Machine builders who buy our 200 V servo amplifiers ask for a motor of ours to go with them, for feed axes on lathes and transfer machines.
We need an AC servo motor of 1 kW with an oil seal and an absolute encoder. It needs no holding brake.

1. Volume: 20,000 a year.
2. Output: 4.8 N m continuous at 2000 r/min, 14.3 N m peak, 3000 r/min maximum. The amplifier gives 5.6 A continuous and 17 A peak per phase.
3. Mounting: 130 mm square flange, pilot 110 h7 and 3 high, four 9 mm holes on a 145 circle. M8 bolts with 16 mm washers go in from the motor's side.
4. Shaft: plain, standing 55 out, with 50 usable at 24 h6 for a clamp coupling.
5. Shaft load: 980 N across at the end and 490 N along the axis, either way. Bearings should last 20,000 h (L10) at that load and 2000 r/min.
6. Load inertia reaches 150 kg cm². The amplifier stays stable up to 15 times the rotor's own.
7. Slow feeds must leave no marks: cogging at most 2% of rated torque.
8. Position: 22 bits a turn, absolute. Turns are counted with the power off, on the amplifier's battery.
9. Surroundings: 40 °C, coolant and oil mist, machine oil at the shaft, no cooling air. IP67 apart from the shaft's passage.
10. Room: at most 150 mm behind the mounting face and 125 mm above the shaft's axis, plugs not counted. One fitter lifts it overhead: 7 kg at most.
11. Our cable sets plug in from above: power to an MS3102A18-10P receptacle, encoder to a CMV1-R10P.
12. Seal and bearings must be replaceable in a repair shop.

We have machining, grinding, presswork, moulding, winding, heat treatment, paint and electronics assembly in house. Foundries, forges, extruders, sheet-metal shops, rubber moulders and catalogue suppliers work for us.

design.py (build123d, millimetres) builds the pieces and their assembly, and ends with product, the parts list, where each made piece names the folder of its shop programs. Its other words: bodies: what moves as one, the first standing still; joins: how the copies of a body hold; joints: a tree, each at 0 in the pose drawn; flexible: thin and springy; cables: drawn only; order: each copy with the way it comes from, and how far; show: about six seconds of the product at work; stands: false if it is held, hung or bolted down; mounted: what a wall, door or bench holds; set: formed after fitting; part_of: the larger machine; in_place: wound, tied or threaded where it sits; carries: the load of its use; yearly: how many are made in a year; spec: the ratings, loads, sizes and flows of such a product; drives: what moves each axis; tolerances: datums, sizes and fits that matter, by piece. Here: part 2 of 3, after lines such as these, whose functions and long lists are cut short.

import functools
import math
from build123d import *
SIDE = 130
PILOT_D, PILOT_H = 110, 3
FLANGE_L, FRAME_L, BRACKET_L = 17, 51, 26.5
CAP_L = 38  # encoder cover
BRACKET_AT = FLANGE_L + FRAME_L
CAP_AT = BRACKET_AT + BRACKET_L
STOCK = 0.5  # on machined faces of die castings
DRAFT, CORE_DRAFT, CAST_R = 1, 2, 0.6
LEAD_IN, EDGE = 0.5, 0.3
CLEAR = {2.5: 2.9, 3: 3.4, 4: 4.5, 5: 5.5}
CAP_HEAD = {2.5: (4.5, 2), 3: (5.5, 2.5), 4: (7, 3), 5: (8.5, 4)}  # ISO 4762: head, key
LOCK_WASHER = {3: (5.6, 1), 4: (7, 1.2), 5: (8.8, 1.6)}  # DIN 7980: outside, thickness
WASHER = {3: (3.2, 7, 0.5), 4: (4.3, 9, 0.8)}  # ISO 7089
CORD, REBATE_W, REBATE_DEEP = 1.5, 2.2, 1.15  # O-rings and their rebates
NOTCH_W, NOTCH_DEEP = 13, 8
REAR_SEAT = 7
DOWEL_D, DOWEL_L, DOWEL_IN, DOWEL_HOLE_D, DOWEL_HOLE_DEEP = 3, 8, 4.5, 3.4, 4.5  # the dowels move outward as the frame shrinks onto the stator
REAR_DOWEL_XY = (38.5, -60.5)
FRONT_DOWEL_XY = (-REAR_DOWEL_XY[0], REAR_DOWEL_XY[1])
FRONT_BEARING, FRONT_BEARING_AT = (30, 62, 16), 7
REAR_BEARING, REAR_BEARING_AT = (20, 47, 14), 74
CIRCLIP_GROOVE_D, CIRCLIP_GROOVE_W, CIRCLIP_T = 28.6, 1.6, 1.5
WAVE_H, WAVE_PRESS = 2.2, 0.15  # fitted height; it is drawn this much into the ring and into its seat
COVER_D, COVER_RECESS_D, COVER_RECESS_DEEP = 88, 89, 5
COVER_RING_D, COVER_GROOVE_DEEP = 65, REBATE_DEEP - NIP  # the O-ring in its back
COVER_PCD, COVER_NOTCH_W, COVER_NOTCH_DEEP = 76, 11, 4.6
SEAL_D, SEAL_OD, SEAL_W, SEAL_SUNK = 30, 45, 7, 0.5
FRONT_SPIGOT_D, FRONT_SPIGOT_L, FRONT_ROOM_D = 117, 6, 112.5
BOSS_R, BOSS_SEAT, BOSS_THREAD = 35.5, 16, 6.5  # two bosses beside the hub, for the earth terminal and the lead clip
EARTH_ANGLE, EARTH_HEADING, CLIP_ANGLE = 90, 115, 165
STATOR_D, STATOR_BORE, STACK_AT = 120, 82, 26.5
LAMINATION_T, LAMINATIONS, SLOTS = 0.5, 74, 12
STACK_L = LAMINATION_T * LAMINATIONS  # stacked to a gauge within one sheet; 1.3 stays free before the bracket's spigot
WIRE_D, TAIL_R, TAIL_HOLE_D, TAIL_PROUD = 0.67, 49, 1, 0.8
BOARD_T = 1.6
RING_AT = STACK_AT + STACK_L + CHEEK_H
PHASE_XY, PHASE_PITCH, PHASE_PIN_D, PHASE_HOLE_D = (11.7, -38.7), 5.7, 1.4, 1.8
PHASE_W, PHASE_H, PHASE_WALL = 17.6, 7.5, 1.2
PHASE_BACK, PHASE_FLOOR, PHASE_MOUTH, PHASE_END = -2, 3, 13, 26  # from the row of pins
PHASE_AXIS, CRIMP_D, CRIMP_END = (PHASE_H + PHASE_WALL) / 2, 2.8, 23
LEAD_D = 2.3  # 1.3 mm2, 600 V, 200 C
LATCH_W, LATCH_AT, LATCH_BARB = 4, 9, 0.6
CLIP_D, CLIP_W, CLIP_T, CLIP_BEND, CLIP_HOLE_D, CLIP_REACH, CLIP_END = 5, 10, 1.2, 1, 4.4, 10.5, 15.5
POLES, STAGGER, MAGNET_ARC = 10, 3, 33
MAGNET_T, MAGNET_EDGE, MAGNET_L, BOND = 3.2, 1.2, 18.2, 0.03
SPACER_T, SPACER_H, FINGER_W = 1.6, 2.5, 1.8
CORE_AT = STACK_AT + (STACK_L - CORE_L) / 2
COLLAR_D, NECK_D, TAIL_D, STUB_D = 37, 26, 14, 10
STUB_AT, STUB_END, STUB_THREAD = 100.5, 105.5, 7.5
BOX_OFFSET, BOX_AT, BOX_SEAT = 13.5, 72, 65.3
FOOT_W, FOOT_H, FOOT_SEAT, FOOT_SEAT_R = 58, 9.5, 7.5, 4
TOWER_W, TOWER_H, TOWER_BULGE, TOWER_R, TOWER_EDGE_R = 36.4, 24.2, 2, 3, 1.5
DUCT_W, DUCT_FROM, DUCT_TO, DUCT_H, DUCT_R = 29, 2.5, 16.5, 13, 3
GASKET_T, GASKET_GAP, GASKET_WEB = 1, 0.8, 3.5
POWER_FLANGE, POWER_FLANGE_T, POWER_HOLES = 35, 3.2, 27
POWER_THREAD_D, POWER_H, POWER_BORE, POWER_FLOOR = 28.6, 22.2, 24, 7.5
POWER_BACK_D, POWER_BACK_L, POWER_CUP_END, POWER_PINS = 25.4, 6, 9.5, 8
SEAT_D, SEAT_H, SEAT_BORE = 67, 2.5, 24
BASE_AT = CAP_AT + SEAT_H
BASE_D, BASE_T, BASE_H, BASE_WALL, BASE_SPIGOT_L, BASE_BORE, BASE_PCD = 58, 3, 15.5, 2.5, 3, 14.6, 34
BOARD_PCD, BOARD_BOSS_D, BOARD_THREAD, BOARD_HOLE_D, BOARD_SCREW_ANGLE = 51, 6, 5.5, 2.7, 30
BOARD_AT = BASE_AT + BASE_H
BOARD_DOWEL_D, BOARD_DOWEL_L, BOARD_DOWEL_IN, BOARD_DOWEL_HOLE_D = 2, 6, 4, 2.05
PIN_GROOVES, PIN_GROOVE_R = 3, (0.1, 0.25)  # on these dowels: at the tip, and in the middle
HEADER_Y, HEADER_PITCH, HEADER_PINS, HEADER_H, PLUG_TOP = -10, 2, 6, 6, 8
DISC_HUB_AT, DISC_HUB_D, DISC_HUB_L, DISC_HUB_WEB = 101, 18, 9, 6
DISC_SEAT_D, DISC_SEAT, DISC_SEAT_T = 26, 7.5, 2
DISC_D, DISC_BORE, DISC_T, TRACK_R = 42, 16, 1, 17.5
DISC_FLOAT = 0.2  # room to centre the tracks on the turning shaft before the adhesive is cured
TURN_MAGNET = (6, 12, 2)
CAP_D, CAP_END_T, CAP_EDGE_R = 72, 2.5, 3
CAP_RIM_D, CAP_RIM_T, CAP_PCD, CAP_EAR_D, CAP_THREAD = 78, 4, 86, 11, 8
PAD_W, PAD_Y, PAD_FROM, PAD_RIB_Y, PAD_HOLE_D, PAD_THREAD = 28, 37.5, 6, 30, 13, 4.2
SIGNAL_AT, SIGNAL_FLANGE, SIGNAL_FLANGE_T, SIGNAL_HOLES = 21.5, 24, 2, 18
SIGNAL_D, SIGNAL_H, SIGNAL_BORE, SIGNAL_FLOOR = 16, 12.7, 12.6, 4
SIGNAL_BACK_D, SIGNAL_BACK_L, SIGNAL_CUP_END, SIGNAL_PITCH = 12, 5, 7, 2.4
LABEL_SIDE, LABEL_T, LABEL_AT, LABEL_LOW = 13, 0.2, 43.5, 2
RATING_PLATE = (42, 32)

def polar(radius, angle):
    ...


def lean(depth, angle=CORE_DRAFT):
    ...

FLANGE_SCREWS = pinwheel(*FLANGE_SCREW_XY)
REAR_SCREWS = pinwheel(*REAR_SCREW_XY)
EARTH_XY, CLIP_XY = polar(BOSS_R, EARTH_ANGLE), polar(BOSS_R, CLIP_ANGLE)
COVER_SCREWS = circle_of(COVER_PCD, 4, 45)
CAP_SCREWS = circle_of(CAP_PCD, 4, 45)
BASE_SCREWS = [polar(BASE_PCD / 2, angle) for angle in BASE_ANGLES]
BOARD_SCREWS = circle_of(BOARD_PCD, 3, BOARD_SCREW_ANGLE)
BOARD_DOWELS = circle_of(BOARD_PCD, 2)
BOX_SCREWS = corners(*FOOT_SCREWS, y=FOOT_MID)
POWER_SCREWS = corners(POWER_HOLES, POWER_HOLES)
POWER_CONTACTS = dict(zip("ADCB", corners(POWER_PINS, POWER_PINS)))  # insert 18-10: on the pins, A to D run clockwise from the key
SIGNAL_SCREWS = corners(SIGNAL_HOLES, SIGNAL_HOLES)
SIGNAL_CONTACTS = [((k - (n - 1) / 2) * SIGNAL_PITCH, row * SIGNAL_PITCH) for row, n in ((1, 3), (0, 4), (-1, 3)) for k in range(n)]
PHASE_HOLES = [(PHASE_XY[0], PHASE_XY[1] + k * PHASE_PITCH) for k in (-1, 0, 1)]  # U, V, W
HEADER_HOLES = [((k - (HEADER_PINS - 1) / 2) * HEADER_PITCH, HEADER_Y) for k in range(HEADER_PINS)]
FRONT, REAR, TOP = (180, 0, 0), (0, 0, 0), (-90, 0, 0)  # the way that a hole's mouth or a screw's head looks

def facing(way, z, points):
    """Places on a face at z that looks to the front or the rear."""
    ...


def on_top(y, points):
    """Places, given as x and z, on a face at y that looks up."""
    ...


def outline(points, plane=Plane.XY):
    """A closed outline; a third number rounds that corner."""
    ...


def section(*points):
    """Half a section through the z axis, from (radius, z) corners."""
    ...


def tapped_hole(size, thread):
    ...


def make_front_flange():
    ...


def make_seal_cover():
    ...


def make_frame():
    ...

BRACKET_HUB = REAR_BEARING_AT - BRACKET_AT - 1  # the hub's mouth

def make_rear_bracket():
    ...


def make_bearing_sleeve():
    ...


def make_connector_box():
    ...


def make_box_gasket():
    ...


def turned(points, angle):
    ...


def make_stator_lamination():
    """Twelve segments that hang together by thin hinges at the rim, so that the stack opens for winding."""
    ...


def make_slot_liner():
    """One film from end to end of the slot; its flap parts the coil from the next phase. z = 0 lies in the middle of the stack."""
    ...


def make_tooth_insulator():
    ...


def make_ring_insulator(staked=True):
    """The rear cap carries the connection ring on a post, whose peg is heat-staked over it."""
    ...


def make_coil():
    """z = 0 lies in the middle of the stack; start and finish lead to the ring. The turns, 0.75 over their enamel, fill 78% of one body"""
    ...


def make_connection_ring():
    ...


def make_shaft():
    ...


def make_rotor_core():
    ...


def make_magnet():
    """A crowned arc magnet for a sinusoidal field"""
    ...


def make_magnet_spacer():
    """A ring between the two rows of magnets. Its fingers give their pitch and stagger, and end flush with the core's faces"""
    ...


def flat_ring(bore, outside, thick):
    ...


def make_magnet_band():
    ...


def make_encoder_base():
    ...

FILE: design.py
HUB_SOCKET = STUB_END - DISC_HUB_AT
HUB_POCKET_D, HUB_SPIGOT_D = TURN_MAGNET[1] + 0.2, DISC_BORE - DISC_FLOAT


def make_encoder_hub():
    c, under = EDGE, DISC_SEAT - DISC_SEAT_T
    with BuildPart() as hub:
        revolve(section((STUB_D / 2 + c, 0), (DISC_HUB_D / 2, 0), (DISC_HUB_D / 2, under), (DISC_SEAT_D / 2, under), (DISC_SEAT_D / 2, DISC_SEAT),
                        (HUB_SPIGOT_D / 2, DISC_SEAT), (HUB_SPIGOT_D / 2, DISC_HUB_L - c), (HUB_SPIGOT_D / 2 - c, DISC_HUB_L), (HUB_POCKET_D / 2, DISC_HUB_L),
                        (HUB_POCKET_D / 2, DISC_HUB_WEB), (CLEAR[3] / 2, DISC_HUB_WEB), (CLEAR[3] / 2, HUB_SOCKET), (STUB_D / 2, HUB_SOCKET), (STUB_D / 2, c)), Axis.Z)
    return hub.part


def make_code_disc():
    return flat_ring(DISC_BORE, DISC_D, DISC_T)


def make_turn_magnet():
    with BuildPart() as magnet:
        add(flat_ring(*TURN_MAGNET))
        chamfer(magnet.edges().filter_by(GeomType.CIRCLE), 0.2)
    return magnet.part


def make_encoder_board():
    with BuildPart() as board:
        with BuildSketch():
            Circle(BASE_D / 2)
            with Locations(*BOARD_SCREWS):
                Circle(BOARD_HOLE_D / 2, mode=Mode.SUBTRACT)
            with Locations(*BOARD_DOWELS):
                Circle(BOARD_DOWEL_HOLE_D / 2, mode=Mode.SUBTRACT)
            with Locations(*HEADER_HOLES):
                Circle(0.75 / 2, mode=Mode.SUBTRACT)
        extrude(amount=BOARD_T)
    return board.part


def cap_turning():
    bore, c = SEAT_D / 2, EDGE
    return [(CAP_PCD, 0), (bore + REBATE_W, 0), (bore + REBATE_W, REBATE_DEEP), (bore + c, REBATE_DEEP), (bore, REBATE_DEEP + c), (bore, SEAT_H + 1),
            (0, SEAT_H + 1), (0, -2), (CAP_PCD, -2)]


def pad_core():
    """The receptacle's hole as a slide casts it."""
    with BuildPart() as core:
        with BuildSketch(Plane.XZ.offset(-PAD_Y - 2)):
            with Locations((0, SIGNAL_AT)):
                Circle(PAD_HOLE_D / 2 - 0.3)
        extrude(amount=PAD_Y - PAD_RIB_Y + 4, taper=CORE_DRAFT)
    return core.part


@functools.cache
def cap_casting():
    face, floor, bore = -STOCK, CAP_L - CAP_END_T, SEAT_D / 2 - 0.4
    with BuildPart() as casting:
        with BuildSketch(Plane.XY.offset(face)) as plan:
            Circle(CAP_D / 2)
            Rectangle(PAD_W, PAD_Y + 1.1, align=(Align.CENTER, Align.MIN))
            fillet(plan.vertices().filter_by_position(Axis.Y, CAP_D / 3, CAP_D), 2.5)
        extrude(amount=CAP_L - face, taper=DRAFT)
        fillet(casting.edges().group_by(Axis.Z)[-1], CAP_EDGE_R)
        with BuildSketch(Plane.XY.offset(face)) as rim:
            Circle(CAP_RIM_D / 2)
            with PolarLocations(CAP_PCD / 2 - CAP_EAR_D / 2, 4, 45):
                SlotCenterToCenter(CAP_EAR_D, CAP_EAR_D)
            fillet([v for v in rim.vertices() if abs(math.hypot(v.X, v.Y) - CAP_RIM_D / 2) < 0.01 and abs(v.Y) > 1], 2)
        extrude(amount=CAP_RIM_T - face, taper=CORE_DRAFT)
        revolve(section((0, face), (bore, face), (bore - lean(floor - face, 1.6), floor, 1.5), (0, floor)), Axis.Z, mode=Mode.SUBTRACT)
        with BuildSketch(Plane.XY.offset(floor + 0.5)):  # ribs under the receptacle's screws
            with GridLocations(SIGNAL_HOLES, 0, 2, 1), Locations((0, PAD_RIB_Y - 0.8)):
                RectangleRounded(7, 5.5, 1.5, align=(Align.CENTER, Align.MIN))
        extrude(amount=PAD_FROM + 2 - floor, taper=1.6)
        add(pad_core(), mode=Mode.SUBTRACT)
    return casting.part


def make_encoder_cover():
    with BuildPart() as cap:
        add(cap_casting())
        revolve(section(*cap_turning()), Axis.Z, mode=Mode.SUBTRACT)
        with Locations((0, PAD_Y, PAD_FROM)):
            Box(2 * PAD_W, 3, CAP_L, align=(Align.CENTER, Align.MIN, Align.MIN), mode=Mode.SUBTRACT)
        with Locations(*on_top(PAD_Y, [(0, SIGNAL_AT)])):
            Hole(PAD_HOLE_D / 2, PAD_Y - PAD_RIB_Y + 2)
        with Locations(*on_top(PAD_Y, [(x, SIGNAL_AT + y) for x, y in SIGNAL_SCREWS])):
            add(tapped_hole(2.5, PAD_THREAD), mode=Mode.SUBTRACT)
        with Locations(*CAP_SCREWS):
            Hole(CLEAR[4] / 2)
    return cap.part


# Bought parts

def cap_screw(size, length):
    head, key = CAP_HEAD[size]
    with BuildPart() as screw:
        revolve(section((0, -length), (0.38 * size, -length), (size / 2, 0.12 * size - length), (size / 2, 0), (head / 2, 0), (head / 2, 0.9 * size), (0.45 * head, size), (0, size)), Axis.Z)
        with BuildSketch(Plane.XY.offset(size)):
            RegularPolygon(key / 2, 6, major_radius=False)
        extrude(amount=-0.55 * size, mode=Mode.SUBTRACT)
    return screw.part


def lock_washer(size):
    outside, thick = LOCK_WASHER[size]
    with BuildPart() as washer:
        add(flat_ring(size + 0.1, outside, thick))
        with Locations(Location((outside / 2, 0, thick / 2), (30, 0, 0))):
            Box(outside / 2, 0.12 * thick + 0.1, 4 * thick, mode=Mode.SUBTRACT)
    return washer.part


def dowel_pin(d, length):
    with BuildPart() as dowel:
        Cylinder(d / 2, length, align=(Align.CENTER, Align.CENTER, Align.MIN))
        chamfer(dowel.edges().filter_by(GeomType.CIRCLE), d / 10)
    return dowel.part


def make_board_dowel():
    """A grooved pin, DIN 1474: the plain half locates the board. The grooves' ridges, 2.15 across, bite into the base and aren't drawn"""
    with BuildPart() as pin:
        add(dowel_pin(BOARD_DOWEL_D, BOARD_DOWEL_L))
        with PolarLocations(BOARD_DOWEL_D / 2, PIN_GROOVES):
            Cone(*PIN_GROOVE_R, BOARD_DOWEL_L / 2, align=(Align.CENTER, Align.CENTER, Align.MIN), mode=Mode.SUBTRACT)
    return pin.part


def o_ring(bore):
    with BuildPart() as ring:
        Torus((bore + CORD) / 2, CORD / 2)
    return ring.part


def ball_track(bore, outside, width, play=0):
    with BuildPart() as track:
        with Locations((0, 0, width / 2)):
            Torus((bore + outside) / 4, 0.15 * (outside - bore) - play)
    return track.part


def bearing_inner(bore, outside, width):
    with BuildPart() as ring:
        add(flat_ring(bore, bore + 0.32 * (outside - bore), width))
        chamfer(ring.edges().filter_by(GeomType.CIRCLE).sort_by(SortBy.RADIUS)[:2], 0.6)
        add(ball_track(bore, outside, width), mode=Mode.SUBTRACT)
    return ring.part


def bearing_outer(bore, outside, width):
    """The outer ring with its shields; the balls in the inner ring's raceway are one torus with it"""
    inside, land, rim = bore / 2 + 0.16 * (outside - bore) + 0.3, outside / 2 - 0.13 * (outside - bore), outside / 2
    half = [(inside, 0.6), (land, 0.6), (land, 0), (rim - 0.6, 0), (rim, 0.6)]
    with BuildPart() as ring:
        revolve(section(*half, *[(r, width - z) for r, z in reversed(half)]), Axis.Z)
        add(ball_track(bore, outside, width, 0.05))
    return ring.part


def make_oil_seal():
    """The air side lies on z = 0; the open side with the garter spring faces the machine's oil."""
    r, h, w = SEAL_D / 2, (SEAL_OD - SEAL_D) / 2, SEAL_W
    ring = [(0.93, 0), (1, 0.1), (1, 0.9), (0.93, 1), (0.76, 1), (0.72, 0.95), (0.72, 0.28)]
    lip = [(0.3, 0.28), (0.25, 0.42), (0.3, 0.56), (0.3, 0.76), (0.36, 0.8), (0.36, 0.88), (0.3, 0.95), (0.23, 0.95), (0, 0.72), (0.205, 0.28), (0.22, 0)]
    with BuildPart() as seal:
        with BuildSketch(Plane.XZ):
            with BuildLine():
                Polyline(*[(r + a * h, b * w) for a, b in ring], *[(r + a * w, b * w) for a, b in lip], close=True)
            make_face()
            with Locations((r + 0.34 * w, 0.66 * w)):
                Circle(0.07 * w)
        revolve(axis=Axis.Z)
    return seal.part


def make_wave_washer():
    outside, inside, thick = 46.6, 39.2, 0.6
    wave, turns = (WAVE_H + 2 * WAVE_PRESS - thick) / 2, range(0, 360, 10)
    edges = [Edge.make_spline([(*polar(d / 2, a), wave + wave * math.cos(math.radians(3 * a))) for a in turns], periodic=True) for d in (inside, outside)]
    with BuildPart() as washer:
        extrude(Face.make_surface_from_curves(*edges), amount=thick, dir=(0, 0, 1))
    return washer.part


def make_circlip():
    inner, lug, back, hole, wide, gap = CIRCLIP_GROOVE_D / 2, 5, 3.5, 2, 4, 4.2
    across = (gap + wide) / 2
    down = math.sqrt((inner + lug - hole) ** 2 - across**2)
    with BuildPart() as ring:
        with BuildSketch() as flat:
            with Locations((0, 0.2 * back)):
                Circle(inner + 0.8 * back)
            with Locations((-across, -0.6 * inner), (across, -0.6 * inner)):
                Rectangle(wide, inner + lug, align=(Align.CENTER, Align.MAX))
            Circle(inner + lug, mode=Mode.INTERSECT)
            Circle(inner, mode=Mode.SUBTRACT)
            Rectangle(gap, inner + 2 * lug, align=(Align.CENTER, Align.MAX), mode=Mode.SUBTRACT)
            fillet(flat.vertices(), 0.15 * back)
            with Locations((-across, -down), (across, -down)):
                Circle(hole / 2, mode=Mode.SUBTRACT)
        extrude(amount=CIRCLIP_T)
    return ring.part


LUG_W, LUG_T, LUG_END, LUG_TUBE, LUG_BARREL = 8, 1.6, 14, 4.2, 7


def make_earth_terminal():
    with BuildPart() as lug:
        with BuildSketch():
            Circle(LUG_W / 2)
            with Locations((LUG_W / 4, 0)):
                Rectangle(LUG_W / 2 + 0.2, LUG_W)
            Circle(4.3 / 2, mode=Mode.SUBTRACT)
        extrude(amount=LUG_T)
        with BuildSketch(Plane.YZ.offset(LUG_W / 2)):
            with Locations((0, LUG_T / 2)):
                RectangleRounded(LUG_W, LUG_T, 0.2 * LUG_T)
        with BuildSketch(Plane.YZ.offset(LUG_END - LUG_BARREL)):
            with Locations((0, LUG_TUBE / 2)):
                RectangleRounded(LUG_TUBE, LUG_TUBE, LUG_TUBE / 2 - 0.02)
        loft()
        with BuildSketch(Plane.YZ.offset(LUG_END - LUG_BARREL)):
            with Locations((0, LUG_TUBE / 2)):
                Circle(LUG_TUBE / 2)
                Circle(2.6 / 2, mode=Mode.SUBTRACT)
        extrude(amount=LUG_BARREL)
    return lug.part


def square_flange(side, holes, hole_d, bore, thick):
    with BuildPart() as plate:
        with BuildSketch():
            RectangleRounded(side, side, (side - holes) / 2 - 0.5)
            with GridLocations(holes, holes, 2, 2):
                Circle(hole_d / 2, mode=Mode.SUBTRACT)
            Circle(bore / 2, mode=Mode.SUBTRACT)
        extrude(amount=thick)
    return plate.part


def bead(radius):
    """The step, from above, by which a shell holds its insert and an insert its pins."""
    step = min(0.5, radius / 3)
    return [(radius, -1), (radius - step, -1), (radius - step, -2.5), (radius, -2.5)]


def make_power_shell():
    bore, thread, neck, back = POWER_BORE / 2, POWER_THREAD_D / 2, POWER_THREAD_D / 2 - 1, POWER_BACK_D / 2
    with BuildPart() as shell:
        add(square_flange(POWER_FLANGE, POWER_HOLES, 3.2, POWER_BORE, POWER_FLANGE_T))
        revolve(section((bore, -POWER_BACK_L), (back, -POWER_BACK_L), (back, 0), (neck, 0), (neck, POWER_FLANGE_T + 3), (thread, POWER_FLANGE_T + 4),
                        (thread, POWER_H - 1), (neck, POWER_H), (bore + 0.3, POWER_H), (bore, POWER_H - 0.3), *bead(bore)), Axis.Z)
        with Locations((0, bore - 0.5, POWER_FLOOR)):  # the key that clocks the plug
            Box(2.4, 1.8, POWER_H - POWER_FLOOR - 1, align=(Align.CENTER, Align.CENTER, Align.MIN))
    return shell.part


def insert(d, back, floor, contacts, pin):
    with BuildPart() as block:
        revolve(section((0, floor), (d / 2, floor), *bead(d / 2), (d / 2, -back), (0, -back)), Axis.Z)
        with Locations(*contacts):
            add(pin, mode=Mode.SUBTRACT)
    return block.part


def contact(d, tip, back, cup_end):
    """A pin with its solder cup."""
    cup = 0.75 * d
    with BuildPart() as pin:
        revolve(section((0, tip), (d / 2, tip, 0.45 * d), *bead(d / 2), (d / 2, -back), (cup, -back), (cup, -cup_end), (0.48 * d, -cup_end), (0.48 * d, -back - 0.5), (0, -back - 0.5)), Axis.Z)
    return pin.part


def make_signal_shell():
    bore, rim, back = SIGNAL_BORE / 2, SIGNAL_D / 2, SIGNAL_BACK_D / 2
    with BuildPart() as shell:
        add(square_flange(SIGNAL_FLANGE, SIGNAL_HOLES, 2.7, SIGNAL_D - 1, SIGNAL_FLANGE_T))
        revolve(section((back - 0.8, -SIGNAL_BACK_L), (back, -SIGNAL_BACK_L), (back, 0), (rim, 0), (rim, 5), (rim - 0.8, 5), (rim - 0.8, 7), (rim, 7.5),
                        (rim, SIGNAL_H - 0.6), (rim - 0.6, SIGNAL_H), (bore, SIGNAL_H), (bore, SIGNAL_FLOOR), (back - 0.8, SIGNAL_FLOOR), *bead(back - 0.8)), Axis.Z)
        with Locations((0, bore - 0.3, SIGNAL_FLOOR)):  # the key that clocks the plug
            Box(1.6, 1.2, SIGNAL_H - SIGNAL_FLOOR - 1, align=(Align.CENTER, Align.CENTER, Align.MIN))
    return shell.part


HEADER_L, HEADER_W, HEADER_FLOOR, HEADER_SHIFT, PLUG_GRIP = HEADER_PITCH * (HEADER_PINS + 1) - 0.1, 4.5, 1.6, -0.55, 0.04


def make_board_header():
    """Top entry, for 105 C; the slot in its wall keys the plug."""
    with BuildPart() as header:
        with Locations((0, HEADER_SHIFT)):
            Box(HEADER_L, HEADER_W, HEADER_H, align=(Align.CENTER, Align.CENTER, Align.MIN))
        with BuildSketch(Plane.XY.offset(HEADER_FLOOR)):
            with Locations((0, HEADER_SHIFT)):
                Rectangle(HEADER_L - 1, HEADER_W - 1)
                Rectangle(HEADER_L / 2, HEADER_W, align=(Align.CENTER, Align.MIN))
        extrude(amount=HEADER_H, mode=Mode.SUBTRACT)
        with GridLocations(HEADER_PITCH, 0, HEADER_PINS, 1):
            Box(0.5, 0.5, 2.6, align=(Align.CENTER, Align.CENTER, Align.MAX))
    return header.part


def make_board_plug():
    with BuildPart() as plug:
        with BuildSketch(Plane.XY.offset(HEADER_FLOOR)):
            with Locations((0, HEADER_SHIFT)):
                Rectangle(HEADER_L - 1 + PLUG_GRIP, HEADER_W - 1 + PLUG_GRIP)
                Rectangle(HEADER_L / 2 - 0.2, HEADER_W / 2, align=(Align.CENTER, Align.MIN))
        extrude(amount=HEADER_H - HEADER_FLOOR)
        with Locations((0, HEADER_SHIFT, HEADER_H)):
            Box(HEADER_L, HEADER_W, PLUG_TOP - HEADER_H, align=(Align.CENTER, Align.CENTER, Align.MIN))
        with Locations((0, 0, PLUG_TOP)), GridLocations(HEADER_PITCH, 0, HEADER_PINS, 1):
            Hole(0.6, 2)
    return plug.part


def phase_socket(grow):
    """Across the phase plug's nose; the two cut corners key it."""
    half, low, high = PHASE_W / 2 - PHASE_WALL + grow, PHASE_WALL - grow, PHASE_H - PHASE_WALL + grow
    return outline([(1.5 - half, low), (half - 1.5, low), (half, low + 1.5), (half, high), (-half, high), (-half, low + 1.5)], Plane.YZ.offset(PHASE_MOUTH))


PHASE_POLES = [(0, y - PHASE_XY[1]) for _, y in PHASE_HOLES]


def make_phase_pin():
    foot = -BOARD_T - TAIL_PROUD
    with BuildPart() as pin:
        with BuildLine(Plane.XZ) as path:
            FilletPolyline((0, foot), (0, PHASE_AXIS), (PHASE_MOUTH - 2, PHASE_AXIS), radius=PHASE_PIN_D)
        with BuildSketch(Plane.XY.offset(foot)):
            Circle(PHASE_PIN_D / 2)
        sweep(path=path.line)
    return pin.part


def make_phase_contact():
    """A socket that grips the pin, and the barrel that is crimped on the lead."""
    mouth, bore, rim = PHASE_FLOOR + 1, (PHASE_PIN_D - PLUG_GRIP) / 2, CRIMP_D / 2
    half = [(mouth, bore), (mouth, rim), (CRIMP_END, rim), (CRIMP_END, LEAD_D / 2), (CRIMP_END - 5, LEAD_D / 2), (CRIMP_END - 5, 0), (PHASE_MOUTH, 0), (PHASE_MOUTH, bore)]
    with BuildPart() as socket:
        revolve(outline(half, Plane.XY.offset(PHASE_AXIS)), Axis((0, 0, PHASE_AXIS), (1, 0, 0)))
    return socket.part


def make_phase_header():
    """Side entry: z = 0 lies on the board, the pins stand along y, and the mouth looks along x."""
    pin = make_phase_pin()
    with BuildPart() as header:
        with Locations((PHASE_BACK, 0)):
            Box(PHASE_MOUTH - PHASE_BACK, PHASE_W, PHASE_H, align=(Align.MIN, Align.CENTER, Align.MIN))
        extrude(phase_socket(0), PHASE_MOUTH - PHASE_FLOOR, dir=(-1, 0, 0), mode=Mode.SUBTRACT)
        extrude(outline([(LATCH_AT, PHASE_H), (LATCH_AT + 2, PHASE_H), (LATCH_AT, PHASE_H + LATCH_BARB)], Plane.XZ), LATCH_W / 2, both=True)
        with Locations(*PHASE_POLES):
            add(pin, mode=Mode.SUBTRACT)
    return header.part


def make_phase_plug():
    hook, under = PHASE_H + 0.05, PHASE_H + LATCH_BARB + 0.2
    latch = [(LATCH_AT - 2, under), (LATCH_AT - 1, hook), (LATCH_AT - 0.05, hook), (LATCH_AT - 0.05, under), (PHASE_END - 3, under), (PHASE_END - 3, PHASE_H),
             (PHASE_END - 1, PHASE_H), (PHASE_END - 1, under + 1), (LATCH_AT - 2, under + 1)]
    with BuildPart() as plug:
        with Locations((PHASE_MOUTH, 0, PHASE_WALL)):
            Box(PHASE_END - PHASE_MOUTH, PHASE_W, PHASE_H - PHASE_WALL, align=(Align.MIN, Align.CENTER, Align.MIN))
        extrude(phase_socket(-0.05), PHASE_MOUTH - PHASE_FLOOR - 0.2, dir=(-1, 0, 0))
        extrude(outline(latch, Plane.XZ), LATCH_W / 2, both=True)
        for d, start, end in ((PHASE_HOLE_D, PHASE_FLOOR, PHASE_MOUTH), (CRIMP_D, PHASE_FLOOR + 1, CRIMP_END), (LEAD_D + 0.1, CRIMP_END, PHASE_END)):
            with BuildSketch(Plane.YZ.offset(start)):
                with Locations(*[(y, PHASE_AXIS) for _, y in PHASE_POLES]):
                    Circle(d / 2)
            extrude(amount=end - start, mode=Mode.SUBTRACT)
    return plug.part


def make_lead_clip():
    """A P-clip, drawn closed: z = 0 lies on its boss, the screw stands on the origin, and the leads run along y."""
    r, b = (CLIP_D + CLIP_T) / 2, CLIP_BEND + CLIP_T / 2
    middle, upper, end = r + CLIP_T / 2, 1.5 * CLIP_T + 0.02, CLIP_END - CLIP_REACH
    fall = math.degrees(math.asin((middle - upper - b) / (r + b)))
    knee = polar(r + b, fall)[0] - CLIP_REACH
    with BuildPart() as clip:
        with BuildLine(Plane.XZ) as path:
            Line((end, CLIP_T / 2), (-CLIP_REACH, CLIP_T / 2))
            CenterArc((-CLIP_REACH, middle), r, -90, -270 - fall)
            CenterArc((knee, upper + b), b, 180 - fall, 90 + fall)
            Line((knee, upper), (end, upper))
        with BuildSketch(Plane(origin=(end, 0, CLIP_T / 2), x_dir=(0, 1, 0), z_dir=(-1, 0, 0))):
            Rectangle(CLIP_W, CLIP_T)
        sweep(path=path.line)
        Cylinder(CLIP_HOLE_D / 2, 10, mode=Mode.SUBTRACT)
        fillet(clip.edges().filter_by(Axis.Z).group_by(Axis.X)[-1], 0.4 * CLIP_W)
    return clip.part


def make_warning_label():
    with BuildPart() as label:
        with BuildSketch() as film:
            RegularPolygon(LABEL_SIDE / math.sqrt(3) + 0.6, 3, rotation=90)
            fillet(film.vertices(), 0.6)
        extrude(amount=LABEL_T)
    return label.part


def make_rating_plate():
    with BuildPart() as plate:
        with BuildSketch():
            RectangleRounded(*RATING_PLATE, 2)
        extrude(amount=LABEL_T)
    return plate.part


# Places in the product: the motor lies on its side, the shaft toward -y

MOTOR = Plane(origin=(0, 0, SIDE / 2), x_dir=(-1, 0, 0), z_dir=(0, 1, 0)).location
BOX = Location((BOX_OFFSET, BOX_AT, SIDE / 2 + BOX_SEAT))
POWER_AT = TOWER_H + GASKET_GAP
POWER = BOX * Pos(Z=POWER_AT)
SIGNAL = Location((0, CAP_AT + SIGNAL_AT, SIDE / 2 + PAD_Y + GASKET_GAP))
SQUEEZE = (GASKET_T - GASKET_GAP) / 2
TEETH = [Rot(Z=360 * k / SLOTS) for k in range(SLOTS)]
MAGNET_ROWS = [(CORE_AT + row * (MAGNET_L + SPACER_T), 360 * k / POLES + row * STAGGER) for row in (0, 1) for k in range(POLES)]
HEADER = MOTOR * Pos(0, HEADER_Y, BOARD_AT + BOARD_T)
PHASE = MOTOR * Pos(*PHASE_XY, RING_AT + BOARD_T) * Rot(Z=180)


def station(z):
    return MOTOR * Pos(Z=z)


def places(way, z, points):
    return [MOTOR * place for place in facing(way, z, points)]


if __name__ == "__main__":
    lamination, liner, coil, magnet = make_stator_lamination(), make_slot_liner(), make_coil(), make_magnet()
    front_cap, rear_cap = make_tooth_insulator(), make_ring_insulator()
    dowel, board_dowel = dowel_pin(DOWEL_D, DOWEL_L), make_board_dowel()
    m5x20, m5x16, m4x12, m4x10, m4x8, m3x14, m3x10, m3x8, m25x6 = (cap_screw(*size) for size in ((5, 20), (5, 16), (4, 12), (4, 10), (4, 8), (3, 14), (3, 10), (3, 8), (2.5, 6)))
    lock3, lock4, lock5, washer3 = lock_washer(3), lock_washer(4), lock_washer(5), flat_ring(*WASHER[3])
    phase_pin, phase_contact = make_phase_pin(), make_phase_contact()
    power_pin = contact(2.4, POWER_H - 3, POWER_BACK_L, POWER_CUP_END)
    signal_pin = contact(1, SIGNAL_H - 3, SIGNAL_BACK_L, SIGNAL_CUP_END)
    earth, clip = places(FRONT, BRACKET_AT + BOSS_SEAT, [EARTH_XY, CLIP_XY])
    assembly = Compound(children=[
        station(FLANGE_L) * make_frame(),  # Frame-1
        station(0) * make_front_flange(),  # Front flange-1
        station(BRACKET_AT) * make_rear_bracket(),  # Rear bracket-1
        station(BRACKET_AT + BRACKET_HUB) * make_bearing_sleeve(),  # Bearing sleeve-1
        station(-PILOT_H) * make_seal_cover(),  # Seal cover-1
        station(COVER_RECESS_DEEP - REBATE_DEEP / 2) * o_ring(COVER_RING_D),  # Cover O-ring-1
        station(SEAL_SUNK + SEAL_W - PILOT_H) * Rot(*FRONT) * make_oil_seal(),  # Oil seal-1
        station(FLANGE_L + REBATE_DEEP / 2) * o_ring(FRONT_SPIGOT_D),  # Front O-ring-1
        station(BRACKET_AT - REBATE_DEEP / 2) * o_ring(STATOR_D),  # Rear O-ring-1
        MOTOR * Pos(*FRONT_DOWEL_XY, FLANGE_L + DOWEL_IN - DOWEL_L) * dowel,  # Dowel-1
        MOTOR * Pos(*REAR_DOWEL_XY, BRACKET_AT - DOWEL_IN) * dowel,  # Dowel-2
        *[place * lock5 for place in places(FRONT, NOTCH_DEEP, FLANGE_SCREWS)],  # Lock washer M5
        *[place * m5x20 for place in places(FRONT, NOTCH_DEEP - LOCK_WASHER[5][1], FLANGE_SCREWS)],  # Flange screw
        *[place * lock5 for place in places(REAR, BRACKET_AT + REAR_SEAT, REAR_SCREWS)],  # Lock washer M5
        *[place * m5x16 for place in places(REAR, BRACKET_AT + REAR_SEAT + LOCK_WASHER[5][1], REAR_SCREWS)],  # Bracket screw
        *[place * m4x10 for place in places(FRONT, COVER_NOTCH_DEEP - PILOT_H, COVER_SCREWS)],  # Cover screw
        *[station(STACK_AT + k * LAMINATION_T) * lamination for k in range(LAMINATIONS)],  # Stator lamination
        *[station(STACK_AT + STACK_L / 2) * tooth * Rot(Y=flank) * liner for flank in (0, 180) for tooth in TEETH],  # Slot liner
        *[station(STACK_AT) * tooth * Rot(Y=180) * front_cap for tooth in TEETH],  # Tooth insulator
        *[station(STACK_AT + STACK_L) * tooth * rear_cap for tooth in TEETH],  # Ring insulator
        *[station(STACK_AT + STACK_L / 2) * tooth * coil for tooth in TEETH],  # Coil
        station(RING_AT) * make_connection_ring(),  # Connection ring-1
        PHASE * make_phase_header(),  # Phase header-1
        *[PHASE * Pos(x, y) * phase_pin for x, y in PHASE_POLES],  # Phase pin

        PHASE * make_phase_plug(),  # Phase plug-1
        *[PHASE * Pos(x, y) * phase_contact for x, y in PHASE_POLES],  # Phase contact
        clip * Rot(Z=180 - CLIP_ANGLE) * make_lead_clip(),  # Lead clip-1
        clip * Pos(Z=2 * CLIP_T) * flat_ring(*WASHER[4]),  # Washer M4-1
        clip * Pos(Z=2 * CLIP_T + WASHER[4][2]) * m4x8,  # Clip screw-1
        earth * Rot(Z=-EARTH_HEADING) * make_earth_terminal(),  # Earth terminal-1
        *[place * lock4 for place in places(FRONT, BRACKET_AT + BOSS_SEAT - LUG_T, [EARTH_XY])],  # Lock washer M4
        earth * Pos(Z=LUG_T + LOCK_WASHER[4][1]) * m4x8,  # Earth screw-1
        station(0) * make_shaft(),  # Shaft-1
        station(CORE_AT) * make_rotor_core(),  # Rotor core-1
        station(CORE_AT + MAGNET_L) * make_magnet_spacer(),  # Magnet spacer-1
        *[station(z) * Rot(Z=angle) * magnet for z, angle in MAGNET_ROWS],  # Magnet
        station(CORE_AT) * make_magnet_band(),  # Magnet band-1
        station(FRONT_BEARING_AT) * bearing_inner(*FRONT_BEARING),  # Front bearing inner ring-1
        station(FRONT_BEARING_AT) * bearing_outer(*FRONT_BEARING),  # Front bearing outer ring-1
        station(FRONT_BEARING_AT - CIRCLIP_T) * make_circlip(),  # Circlip-1
        station(REAR_BEARING_AT) * bearing_inner(*REAR_BEARING),  # Rear bearing inner ring-1
        station(REAR_BEARING_AT) * bearing_outer(*REAR_BEARING),  # Rear bearing outer ring-1
        station(REAR_BEARING_AT + REAR_BEARING[2] - WAVE_PRESS) * make_wave_washer(),  # Wave washer-1
        BOX * make_connector_box(),  # Connector box-1
        BOX * Pos(0, (DUCT_FROM + DUCT_TO) / 2, -SQUEEZE) * make_box_gasket(),  # Box gasket-1
        *[BOX * place * washer3 for place in facing(REAR, FOOT_SEAT, BOX_SCREWS)],  # Washer M3
        *[BOX * place * lock3 for place in facing(REAR, FOOT_SEAT + WASHER[3][2], BOX_SCREWS)],  # Lock washer M3
        *[BOX * place * m3x14 for place in facing(REAR, FOOT_SEAT + WASHER[3][2] + LOCK_WASHER[3][1], BOX_SCREWS)],  # Box screw
        BOX * Pos(Z=TOWER_H - SQUEEZE) * square_flange(POWER_FLANGE, POWER_HOLES, 3.2, POWER_BACK_D + 0.6, GASKET_T),  # Power gasket-1
        POWER * make_power_shell(),  # Power receptacle-1
        POWER * insert(POWER_BORE, POWER_BACK_L, POWER_FLOOR, POWER_CONTACTS.values(), power_pin),  # Power insert-1
        *[POWER * Pos(x, y) * power_pin for x, y in POWER_CONTACTS.values()],  # Power pin
        *[POWER * place * m3x10 for place in facing(REAR, POWER_FLANGE_T, POWER_SCREWS)],  # Power receptacle screw
        station(BASE_AT) * make_encoder_base(),  # Encoder base-1
        *[place * board_dowel for place in places(REAR, BOARD_AT - BOARD_DOWEL_IN, BOARD_DOWELS)],  # Board dowel
        *[place * lock3 for place in places(REAR, BASE_AT + BASE_T, BASE_SCREWS)],  # Lock washer M3
        *[place * m3x8 for place in places(REAR, BASE_AT + BASE_T + LOCK_WASHER[3][1], BASE_SCREWS)],  # Base screw
        station(DISC_HUB_AT) * make_encoder_hub(),  # Encoder hub-1
        station(DISC_HUB_AT + DISC_SEAT) * make_code_disc(),  # Code disc-1
        station(DISC_HUB_AT + DISC_HUB_WEB) * make_turn_magnet(),  # Turn magnet-1
        station(DISC_HUB_AT + DISC_HUB_WEB) * m3x8,  # Hub screw-1
        station(BOARD_AT) * make_encoder_board(),  # Encoder board-1
        *[place * m25x6 for place in places(REAR, BOARD_AT + BOARD_T, BOARD_SCREWS)],  # Board screw
        HEADER * make_board_header(),  # Board header-1
        HEADER * make_board_plug(),  # Board plug-1
        station(CAP_AT + REBATE_DEEP / 2) * o_ring(SEAT_D),  # Encoder O-ring-1
        station(CAP_AT) * make_encoder_cover(),  # Encoder cover-1
        *[place * lock4 for place in places(REAR, CAP_AT + CAP_RIM_T, CAP_SCREWS)],  # Lock washer M4
        *[place * m4x12 for place in places(REAR, CAP_AT + CAP_RIM_T + LOCK_WASHER[4][1], CAP_SCREWS)],  # Encoder cover screw
        SIGNAL * Pos(Z=SQUEEZE - GASKET_T) * square_flange(SIGNAL_FLANGE, SIGNAL_HOLES, 2.7, PAD_HOLE_D, GASKET_T),  # Encoder gasket-1
        SIGNAL * make_signal_shell(),  # Encoder receptacle-1
        SIGNAL * insert(SIGNAL_BACK_D - 1.6, SIGNAL_BACK_L, SIGNAL_FLOOR, SIGNAL_CONTACTS, signal_pin),  # Encoder insert-1
        *[SIGNAL * Pos(x, y) * signal_pin for x, y in SIGNAL_CONTACTS],  # Encoder pin
        *[SIGNAL * place * m25x6 for place in facing(REAR, SIGNAL_FLANGE_T, SIGNAL_SCREWS)],  # Encoder receptacle screw
        Plane(origin=(SIDE / 2, LABEL_AT, SIDE / 2 - LABEL_LOW), x_dir=(0, 1, 0), z_dir=(1, 0, 0)).location * make_warning_label(),  # Warning label-1
        Plane(origin=(-SIDE / 2, FLANGE_L + FRAME_L / 2, SIDE / 2), x_dir=(0, -1, 0), z_dir=(-1, 0, 0)).location * make_rating_plate(),  # Rating plate-1
    ])


def names(piece, count, first=1):
    return [f"{piece}-{k}" for k in range(first, first + count)]


def point(x, y, z):
    """A place given about the motor's axis, in the product's frame."""
    return [-x, z, SIDE / 2 + y]


def put(copies, way=None, travel=0):
    step = {"put": [copies] if isinstance(copies, str) else copies}
    return step | {"from": way, "travel": travel} if way else step


def captive(screws, way, *washers):
    """Each screw with its washers as a group; they are bought as sets, the washers held on by the rolled thread"""
    tip = [-v for v in way]
    return [{"group": screw, "steps": [put(screw), *[put(washer, tip, 25) for washer in own]]} for screw, *own in zip(screws, *washers)]


def put_sets(screws, way):
    return [put(f"@{screw}", way, 45) for screw in screws]


AHEAD, BEHIND, ABOVE, BELOW = [0, -1, 0], [0, 1, 0], [0, 0, 1], [0, 0, -1]
STACK = names("Stator lamination", LAMINATIONS)
LINERS, FRONT_CAPS, REAR_CAPS = names("Slot liner", 2 * SLOTS), names("Tooth insulator", SLOTS), names("Ring insulator", SLOTS)
COILS, MAGNETS = names("Coil", SLOTS), names("Magnet", 2 * POLES)
FRONT_RINGS = ["Front bearing inner ring-1", "Front bearing outer ring-1"]
REAR_RINGS = ["Rear bearing inner ring-1", "Rear bearing outer ring-1"]
POWER_UNIT = ["Power receptacle-1", "Power insert-1", *names("Power pin", len(POWER_CONTACTS))]
SIGNAL_UNIT = ["Encoder receptacle-1", "Encoder insert-1", *names("Encoder pin", len(SIGNAL_CONTACTS))]
PHASE_PINS, PHASE_CONTACTS = names("Phase pin", len(PHASE_POLES)), names("Phase contact", len(PHASE_POLES))
HEADER_NAME = "keyed header, 3 pins at 5.7 pitch, side entry, 600 V 23 A"
PLUG_NAME = "keyed plug with latch and crimp contacts, 3 poles at 5.7 pitch, 600 V 23 A, for 130 C"
POWER_NAME = "circular power receptacle MS3102A18-10P, 4 pins, 500 V 23 A, IP67"
SIGNAL_NAME = "circular signal receptacle CMV1-R10P, 10 pins, 3 A, IP67"
FRONT_BEARING_NAME = "deep groove ball bearing 6206-2Z C3, 30 x 62 x 16"
LEAD_LANES = [(50, 0, -22, 81), (46.5, -120, -17.5, 78.5), (43, 120, -13, 78.5)]  # U, V, W: radius round the hub, angle in the clip, x and station in the window
LOOP_ANGLE, RISE_ANGLE, WINDOW_Y, EARTH_LANE_X = 210, 140, 58, -7.5
SIGNAL_WIRE_D, WIRE_BEND, WIRE_LOOP_X = 0.9, 4, 9


def heading(angle):
    """A way across the motor's axis, in the product's frame."""
    x, y = polar(1, angle)
    return [-x, 0, y]


def cable(d, colour, through):
    return {"d": d, "finish": f"{colour} plastic", "through": [["housing", at, way] for at, way in through]}


def up_to_pin(x, z, pin):
    """Straight up through the window, then in an S through the box to a solder cup of the receptacle."""
    low = Vector(point(x, BOX_SEAT, z))
    cup = (POWER * Pos(*POWER_CONTACTS[pin], -POWER_CUP_END)).position
    chord = (cup - low).normalized()
    return [(point(x, WINDOW_Y, z), ABOVE), (list(low), ABOVE), (list((low + cup) / 2), list(chord * 2 * chord.Z - Vector(ABOVE))), (list(cup), ABOVE)]


def phase_lead(hole, lane, pin, colour):
    """From the phase plug in a loop round the hub, which lets the bracket stand 40 mm off for plugging, and through the clip."""
    radius, turn, x, z = lane
    out, back = polar(LEAD_D / math.sqrt(3), turn)
    plug_z, clip_z = RING_AT + BOARD_T + PHASE_AXIS, BRACKET_AT + BOSS_SEAT - CLIP_T - CLIP_D / 2 + back
    crimp = [(point(hole[0] - along, hole[1], plug_z), heading(180)) for along in (CRIMP_END, PHASE_END)]
    loop = [(point(*polar(radius, LOOP_ANGLE), (plug_z + clip_z) / 2), heading(LOOP_ANGLE - 90))]
    held = [(point(*at, clip_z), heading(CLIP_ANGLE - 90)) for at in turned([(BOSS_R + CLIP_REACH + out, side * CLIP_W / 2) for side in (1, -1)], CLIP_ANGLE)]
    rise = [(point(*polar(radius, RISE_ANGLE), (clip_z + z) / 2), heading(RISE_ANGLE - 90))]
    return cable(LEAD_D, colour, [*crimp, *loop, *held, *rise, *up_to_pin(x, z, pin)])


def earth_lead():
    barrel, z = Vector(EARTH_XY) + Vector(polar(LUG_END, EARTH_HEADING)), BRACKET_AT + BOSS_SEAT - LUG_TUBE / 2
    return cable(LEAD_D, "green", [(point(barrel.X, barrel.Y, z), heading(EARTH_HEADING)), *up_to_pin(EARTH_LANE_X, z, "D")])


def signal_wire(pin, cup, colour):
    """From the board's plug, round a service loop under the cover, to a solder cup."""
    top, (x, y) = BOARD_AT + BOARD_T + PLUG_TOP, pin
    low, z, radius = y - WIRE_BEND, top + WIRE_BEND, WIRE_LOOP_X - x
    loop = [(point(x, low, z), BELOW), (point(WIRE_LOOP_X, low - radius, z), heading(0)), (point(WIRE_LOOP_X + radius, low, z), ABOVE)]
    end = [cup[0], CAP_AT + SIGNAL_AT + cup[1], SIDE / 2 + PAD_Y + GASKET_GAP - SIGNAL_CUP_END]
    return cable(SIGNAL_WIRE_D, colour, [(point(x, y, top), BEHIND), *loop, (end, ABOVE)])


product = {
    "name": "AC servo motor, 1 kW, 130 mm flange",
    "yearly": 20000,
    "pieces": {
        "Frame": {"folder": "frame", "material": "aluminium 6063-T6", "finish": "black paint"},
        "Front flange": {"folder": "front_flange", "material": "aluminium A380", "finish": "bright aluminium"},
        "Rear bracket": {"folder": "rear_bracket", "material": "aluminium A380", "finish": "black paint"},
        "Seal cover": {"folder": "seal_cover", "material": "aluminium A380", "finish": "cast aluminium"},
        "Connector box": {"folder": "connector_box", "material": "aluminium A380", "finish": "black paint"},
        "Encoder cover": {"folder": "encoder_cover", "material": "aluminium A380", "finish": "black paint"},
        "Encoder base": {"folder": "encoder_base", "material": "aluminium A380", "finish": "cast aluminium"},
        "Encoder hub": {"folder": "encoder_hub", "material": "aluminium 6061-T6", "finish": "aluminium"},
        "Shaft": {"folder": "shaft", "material": "steel C45", "finish": "bright steel"},
        "Rotor core": {"folder": "rotor_core", "material": "steel C45", "finish": "steel"},
        "Magnet spacer": {"folder": "magnet_spacer", "material": "PBT-GF30 V0", "finish": "cream plastic"},
        "Bearing sleeve": {"folder": "bearing_sleeve", "material": "steel C45", "finish": "bright steel"},
        "Stator lamination": {"folder": "stator_lamination", "material": "electrical steel M400-50A", "finish": "steel"},
        "Tooth insulator": {"folder": "tooth_insulator", "material": "PBT-GF30 V0", "finish": "cream plastic"},
        "Ring insulator": {"folder": "ring_insulator", "material": "PBT-GF30 V0", "finish": "cream plastic", "set": True},
        "Slot liner": {"folder": "slot_liner", "material": "PET", "finish": "white plastic"},  # the film is faced with aramid paper (NMN, class F)
        "Connection ring": {"folder": "connection_ring", "material": "FR4", "finish": "green"},
        "Encoder board": {"folder": "encoder_board", "material": "FR4", "finish": "green"},
        "Box gasket": {"folder": "box_gasket", "material": "rubber NBR", "finish": "black rubber"},
        "Coil": {"bought": "enamelled copper wire 0.67 mm, grade 2, class 180, 11 m, wound in place as 86 turns and varnished, 0.54 ohm, 4.2 W at 2.8 A", "material": "copper", "finish": "copper", "grams": 35},
        "Magnet": {"bought": "sintered NdFeB arc magnet N42UH, 22 x 18.2 x 3.2, nickel plated", "material": "neodymium magnet", "finish": "nickel", "grams": 7.6},
        "Magnet band": {"bought": "glass-fibre banding tape with epoxy, 0.2 thick, wound in place", "material": "glass-epoxy", "finish": "#d9cf9c plastic", "grams": 3.4},
        "Front bearing inner ring": {"bought": FRONT_BEARING_NAME, "material": "bearing steel", "finish": "bright steel", "grams": 60},
        "Front bearing outer ring": {"bought": FRONT_BEARING_NAME, "material": "bearing steel", "finish": "bright steel", "grams": 140},
        "Rear bearing inner ring": {"bought": "BEARING 6204"},
        "Rear bearing outer ring": {"bought": "BEARING 6204"},
        "Circlip": {"bought": "shaft circlip DIN 471 30 x 1.5, groove 28.6 x 1.6", "material": "spring steel", "finish": "blackened spring steel", "grams": 3.2},
        "Wave washer": {"bought": "wave spring washer for bearing 6204, 46.6 x 39.2 x 0.6, 3.3 high free, 90 N at 2.2", "material": "spring steel", "finish": "bright steel", "grams": 2.3, "flexible": True},
        "Oil seal": {"bought": "rotary shaft seal 30 x 45 x 7, type A, nbr", "material": "rubber", "finish": "black rubber", "grams": 13},
        "Cover O-ring": {"bought": "ORING 65x1.5"},
        "Front O-ring": {"bought": "ORING 117x1.5"},
        "Rear O-ring": {"bought": "ORING 120x1.5"},
        "Encoder O-ring": {"bought": "ORING 67x1.5"},
        "Code disc": {"bought": "glass encoder disc 42 x 16 x 1, chrome tracks, 22 bit absolute", "material": "glass", "finish": "clear", "grams": 3},
        "Turn magnet": {"bought": "ring magnet 12 x 6 x 2, magnetised across, neodymium SH", "material": "neodymium magnet", "finish": "nickel", "grams": 1.3},
        "Board header": {"bought": "keyed header, 6 pins at 2 pitch, top entry, 2 A, for 105 C", "material": "PA6", "finish": "white plastic", "grams": 0.3},
        "Board plug": {"bought": "keyed plug with crimp contacts, 6 poles at 2 pitch, 2 A, for 105 C", "material": "PA6", "finish": "white plastic", "grams": 0.4},
        "Phase header": {"bought": HEADER_NAME, "material": "PA6-GF30 V0", "finish": "black plastic", "grams": 1.5},
        "Phase pin": {"bought": HEADER_NAME, "material": "brass", "finish": "tin", "grams": 0.2},
        "Phase plug": {"bought": PLUG_NAME, "material": "PA6-GF30 V0", "finish": "black plastic", "grams": 2.1},
        "Phase contact": {"bought": PLUG_NAME, "material": "phosphor bronze", "finish": "tin", "grams": 0.6},
        "Lead clip": {"bought": "nylon P-clip 5 mm, 10 wide, M4, heat-stabilised for 130 C", "material": "PA6", "finish": "black plastic", "grams": 0.6, "flexible": True},
        "Power receptacle": {"bought": POWER_NAME, "material": "aluminium", "finish": "black paint", "grams": 17},
        "Power insert": {"bought": POWER_NAME, "material": "PBT-GF30 V0", "finish": "black plastic", "grams": 9},
        "Power pin": {"bought": POWER_NAME, "material": "brass", "finish": "silver", "grams": 1.2},
        "Power gasket": {"bought": "flange gasket for MS shell size 18, 1 mm, nbr", "material": "rubber NBR", "finish": "black rubber", "grams": 0.8},
        "Encoder receptacle": {"bought": SIGNAL_NAME, "material": "zinc", "finish": "nickel", "grams": 12},
        "Encoder insert": {"bought": SIGNAL_NAME, "material": "PBT-GF30 V0", "finish": "black plastic", "grams": 1.1},
        "Encoder pin": {"bought": SIGNAL_NAME, "material": "brass", "finish": "gold", "grams": 0.1},
        "Encoder gasket": {"bought": "flange gasket for CMV1 receptacles, 1 mm, nbr", "material": "rubber NBR", "finish": "black rubber", "grams": 0.5},
        "Earth terminal": {"bought": "bare ring terminal 2.5 mm2, M4", "material": "copper, tinned", "finish": "tin", "grams": 1.2},
        "Warning label": {"bought": "self-adhesive hot-surface label, 13 mm triangle", "material": "PET", "finish": "yellow plastic", "grams": 0.03},
        "Rating plate": {"bought": "self-adhesive polyester rating label, 42 x 32", "material": "PET", "finish": "light grey plastic", "grams": 0.35},
        "Dowel": {"bought": "ISO2338 3x8"},
        "Board dowel": {"bought": "grooved pin DIN 1474 2 x 6, half-length reverse taper grooves", "material": "steel", "finish": "bright steel", "grams": 0.15},
        # The screws that have no lock washer carry a locking patch on their thread
        "Flange screw": {"bought": "ISO4762 M5x20", "finish": "zinc steel"},
        "Bracket screw": {"bought": "ISO4762 M5x16", "finish": "zinc steel"},
        "Cover screw": {"bought": "ISO4762 M4x10", "finish": "zinc steel"},
        "Encoder cover screw": {"bought": "ISO4762 M4x12", "finish": "zinc steel"},
        "Earth screw": {"bought": "ISO4762 M4x8", "finish": "zinc steel"},
        "Clip screw": {"bought": "ISO4762 M4x8", "finish": "zinc steel"},
        "Box screw": {"bought": "ISO4762 M3x14", "finish": "zinc steel"},
        "Power receptacle screw": {"bought": "ISO4762 M3x10", "finish": "zinc steel"},
        "Base screw": {"bought": "ISO4762 M3x8", "finish": "zinc steel"},
        "Hub screw": {"bought": "ISO4762 M3x8", "finish": "stainless steel"},
        "Board screw": {"bought": "ISO4762 M2.5x6", "finish": "zinc steel"},
        "Encoder receptacle screw": {"bought": "ISO4762 M2.5x6", "finish": "zinc steel"},
        "Washer M3": {"bought": "ISO7089 M3", "finish": "zinc steel"},
        "Washer M4": {"bought": "ISO7089 M4", "finish": "zinc steel"},
        "Lock washer M3": {"bought": "spring lock washer M3, DIN 7980, square section, 3.1 x 5.6 x 1", "material": "zinc steel", "finish": "zinc steel", "grams": 0.1},
        "Lock washer M4": {"bought": "spring lock washer M4, DIN 7980, square section, 4.1 x 7 x 1.2", "material": "zinc steel", "finish": "zinc steel", "grams": 0.2},
        "Lock washer M5": {"bought": "spring lock washer M5, DIN 7980, square section, 5.1 x 8.8 x 1.6", "material": "zinc steel", "finish": "zinc steel", "grams": 0.4},
    },
    "bodies": {
        "housing": ["Frame-1"],
        "rotor": ["Shaft-1", "Rotor core-1", "Magnet spacer-1", *MAGNETS, "Magnet band-1", FRONT_RINGS[0], REAR_RINGS[0], "Circlip-1", "Encoder hub-1", "Code disc-1", "Turn magnet-1", "Hub screw-1"],
    },
    "joins": [
        *[[a, b, "weld"] for a, b in zip(STACK, STACK[1:])],  # laser seams in the grooves behind the teeth, and down the closing joint
        *[[sheet, "Frame-1", "press"] for sheet in STACK],  # shrink fit; the registers, drawn finished, are skimmed after it from the stator's bore
        *[[coil, insulation, "tie"] for coil, insulation in zip(4 * COILS, LINERS + FRONT_CAPS + REAR_CAPS)],
        *[[cap, "Connection ring-1", "stake"] for cap in REAR_CAPS],
        *[[coil, "Connection ring-1", "solder"] for coil in COILS],
        *[[pin, "Connection ring-1", "solder"] for pin in PHASE_PINS],
        ["Phase plug-1", "Phase header-1", "snap"],
        ["Bearing sleeve-1", "Rear bracket-1", "press"],  # shrink fit; its bore, drawn finished, is sized after it, true to the spigot
        ["Rotor core-1", "Shaft-1", "press"],  # shrink fit
        ["Magnet spacer-1", "Rotor core-1", "glue"],
        *[[magnet, "Rotor core-1", "glue"] for magnet in MAGNETS],
        *[["Magnet band-1", magnet, "glue"] for magnet in MAGNETS],
        [FRONT_RINGS[0], "Shaft-1", "press"],
        [REAR_RINGS[0], "Shaft-1", "press"],
        ["Circlip-1", "Shaft-1", "snap"],
        ["Oil seal-1", "Seal cover-1", "press"],  # its rubber jacket is 0.2 larger, and its lip smaller, than drawn
        ["Dowel-1", "Frame-1", "press"],
        ["Dowel-2", "Frame-1", "press"],
        *[[dowel, "Encoder base-1", "press"] for dowel in names("Board dowel", 2)],
        ["Encoder hub-1", "Shaft-1", "press"],
        ["Code disc-1", "Encoder hub-1", "glue"],
        ["Turn magnet-1", "Encoder hub-1", "glue"],
        ["Board header-1", "Encoder board-1", "solder"],
        ["Board plug-1", "Board header-1", "press"],
        ["Warning label-1", "Frame-1", "glue"],
        ["Rating plate-1", "Frame-1", "glue"],
    ],
    "joints": [{"name": "shaft", "type": "hinge", "on": "housing", "moves": "rotor", "at": point(0, 0, 0), "axis": AHEAD}],
    # 0.86 N m/A: 4.8 N m at 5.6 A and 2000 r/min, 14.3 N m at 17 A; 3000 r/min at most
    "drives": [{"joint": "shaft", "by": ["Coil-1", "Magnet-1"], "rated": 4.8, "peak": 14.3, "speed": 3000 * 6, "brake": False}],
    # Motor rail: three phases of 200 V class from the servo amplifier, 5.6 A rated and 17 A peak, on pins A, B and C of the power receptacle (23 A);
    #   three 1.3 mm2 leads reach the phase plug (23 A) on the connection ring, which joins the twelve coils in star. Pin D is earth, on its own screw on a bare boss in the rear bracket.
    # Encoder rail: 5 V, 0.1 A from the amplifier, and its 3.6 V battery, 0.05 mA, for the turn count; six wires (5 V, ground, the RS-485 pair, battery, shield)
    #   reach the encoder board's plug. The motor has no brake, fan or thermistor; fuses, overload protection and the stop circuit (safe torque off) are the amplifier's.
    "cables": [
        *[phase_lead(*lead) for lead in zip(PHASE_HOLES, LEAD_LANES, "ABC", ("red", "white", "black"))],
        earth_lead(),
        *[signal_wire(pin, SIGNAL_CONTACTS[k], colour) for pin, k, colour in zip(HEADER_HOLES, (3, 0, 1, 5, 2, 6), ("red", "black", "blue", "white", "orange", "grey"))],
    ],
    "order": [
        *captive(["Earth screw-1"], AHEAD, ["Lock washer M4-1"]),
        *captive(["Clip screw-1"], AHEAD, ["Washer M4-1"]),
        *captive(names("Flange screw", 4), AHEAD, names("Lock washer M5", 4)),
        *captive(names("Bracket screw", 4), BEHIND, names("Lock washer M5", 4, 5)),
        *captive(names("Base screw", 3), BEHIND, names("Lock washer M3", 3, 5)),
        *captive(names("Encoder cover screw", 4), BEHIND, names("Lock washer M4", 4, 2)),
        *captive(names("Box screw", 4), ABOVE, names("Lock washer M3", 4), names("Washer M3", 4)),
        {"group": "ring", "steps": [put("Connection ring-1"), put(["Phase header-1", *PHASE_PINS], BEHIND, 10)]},
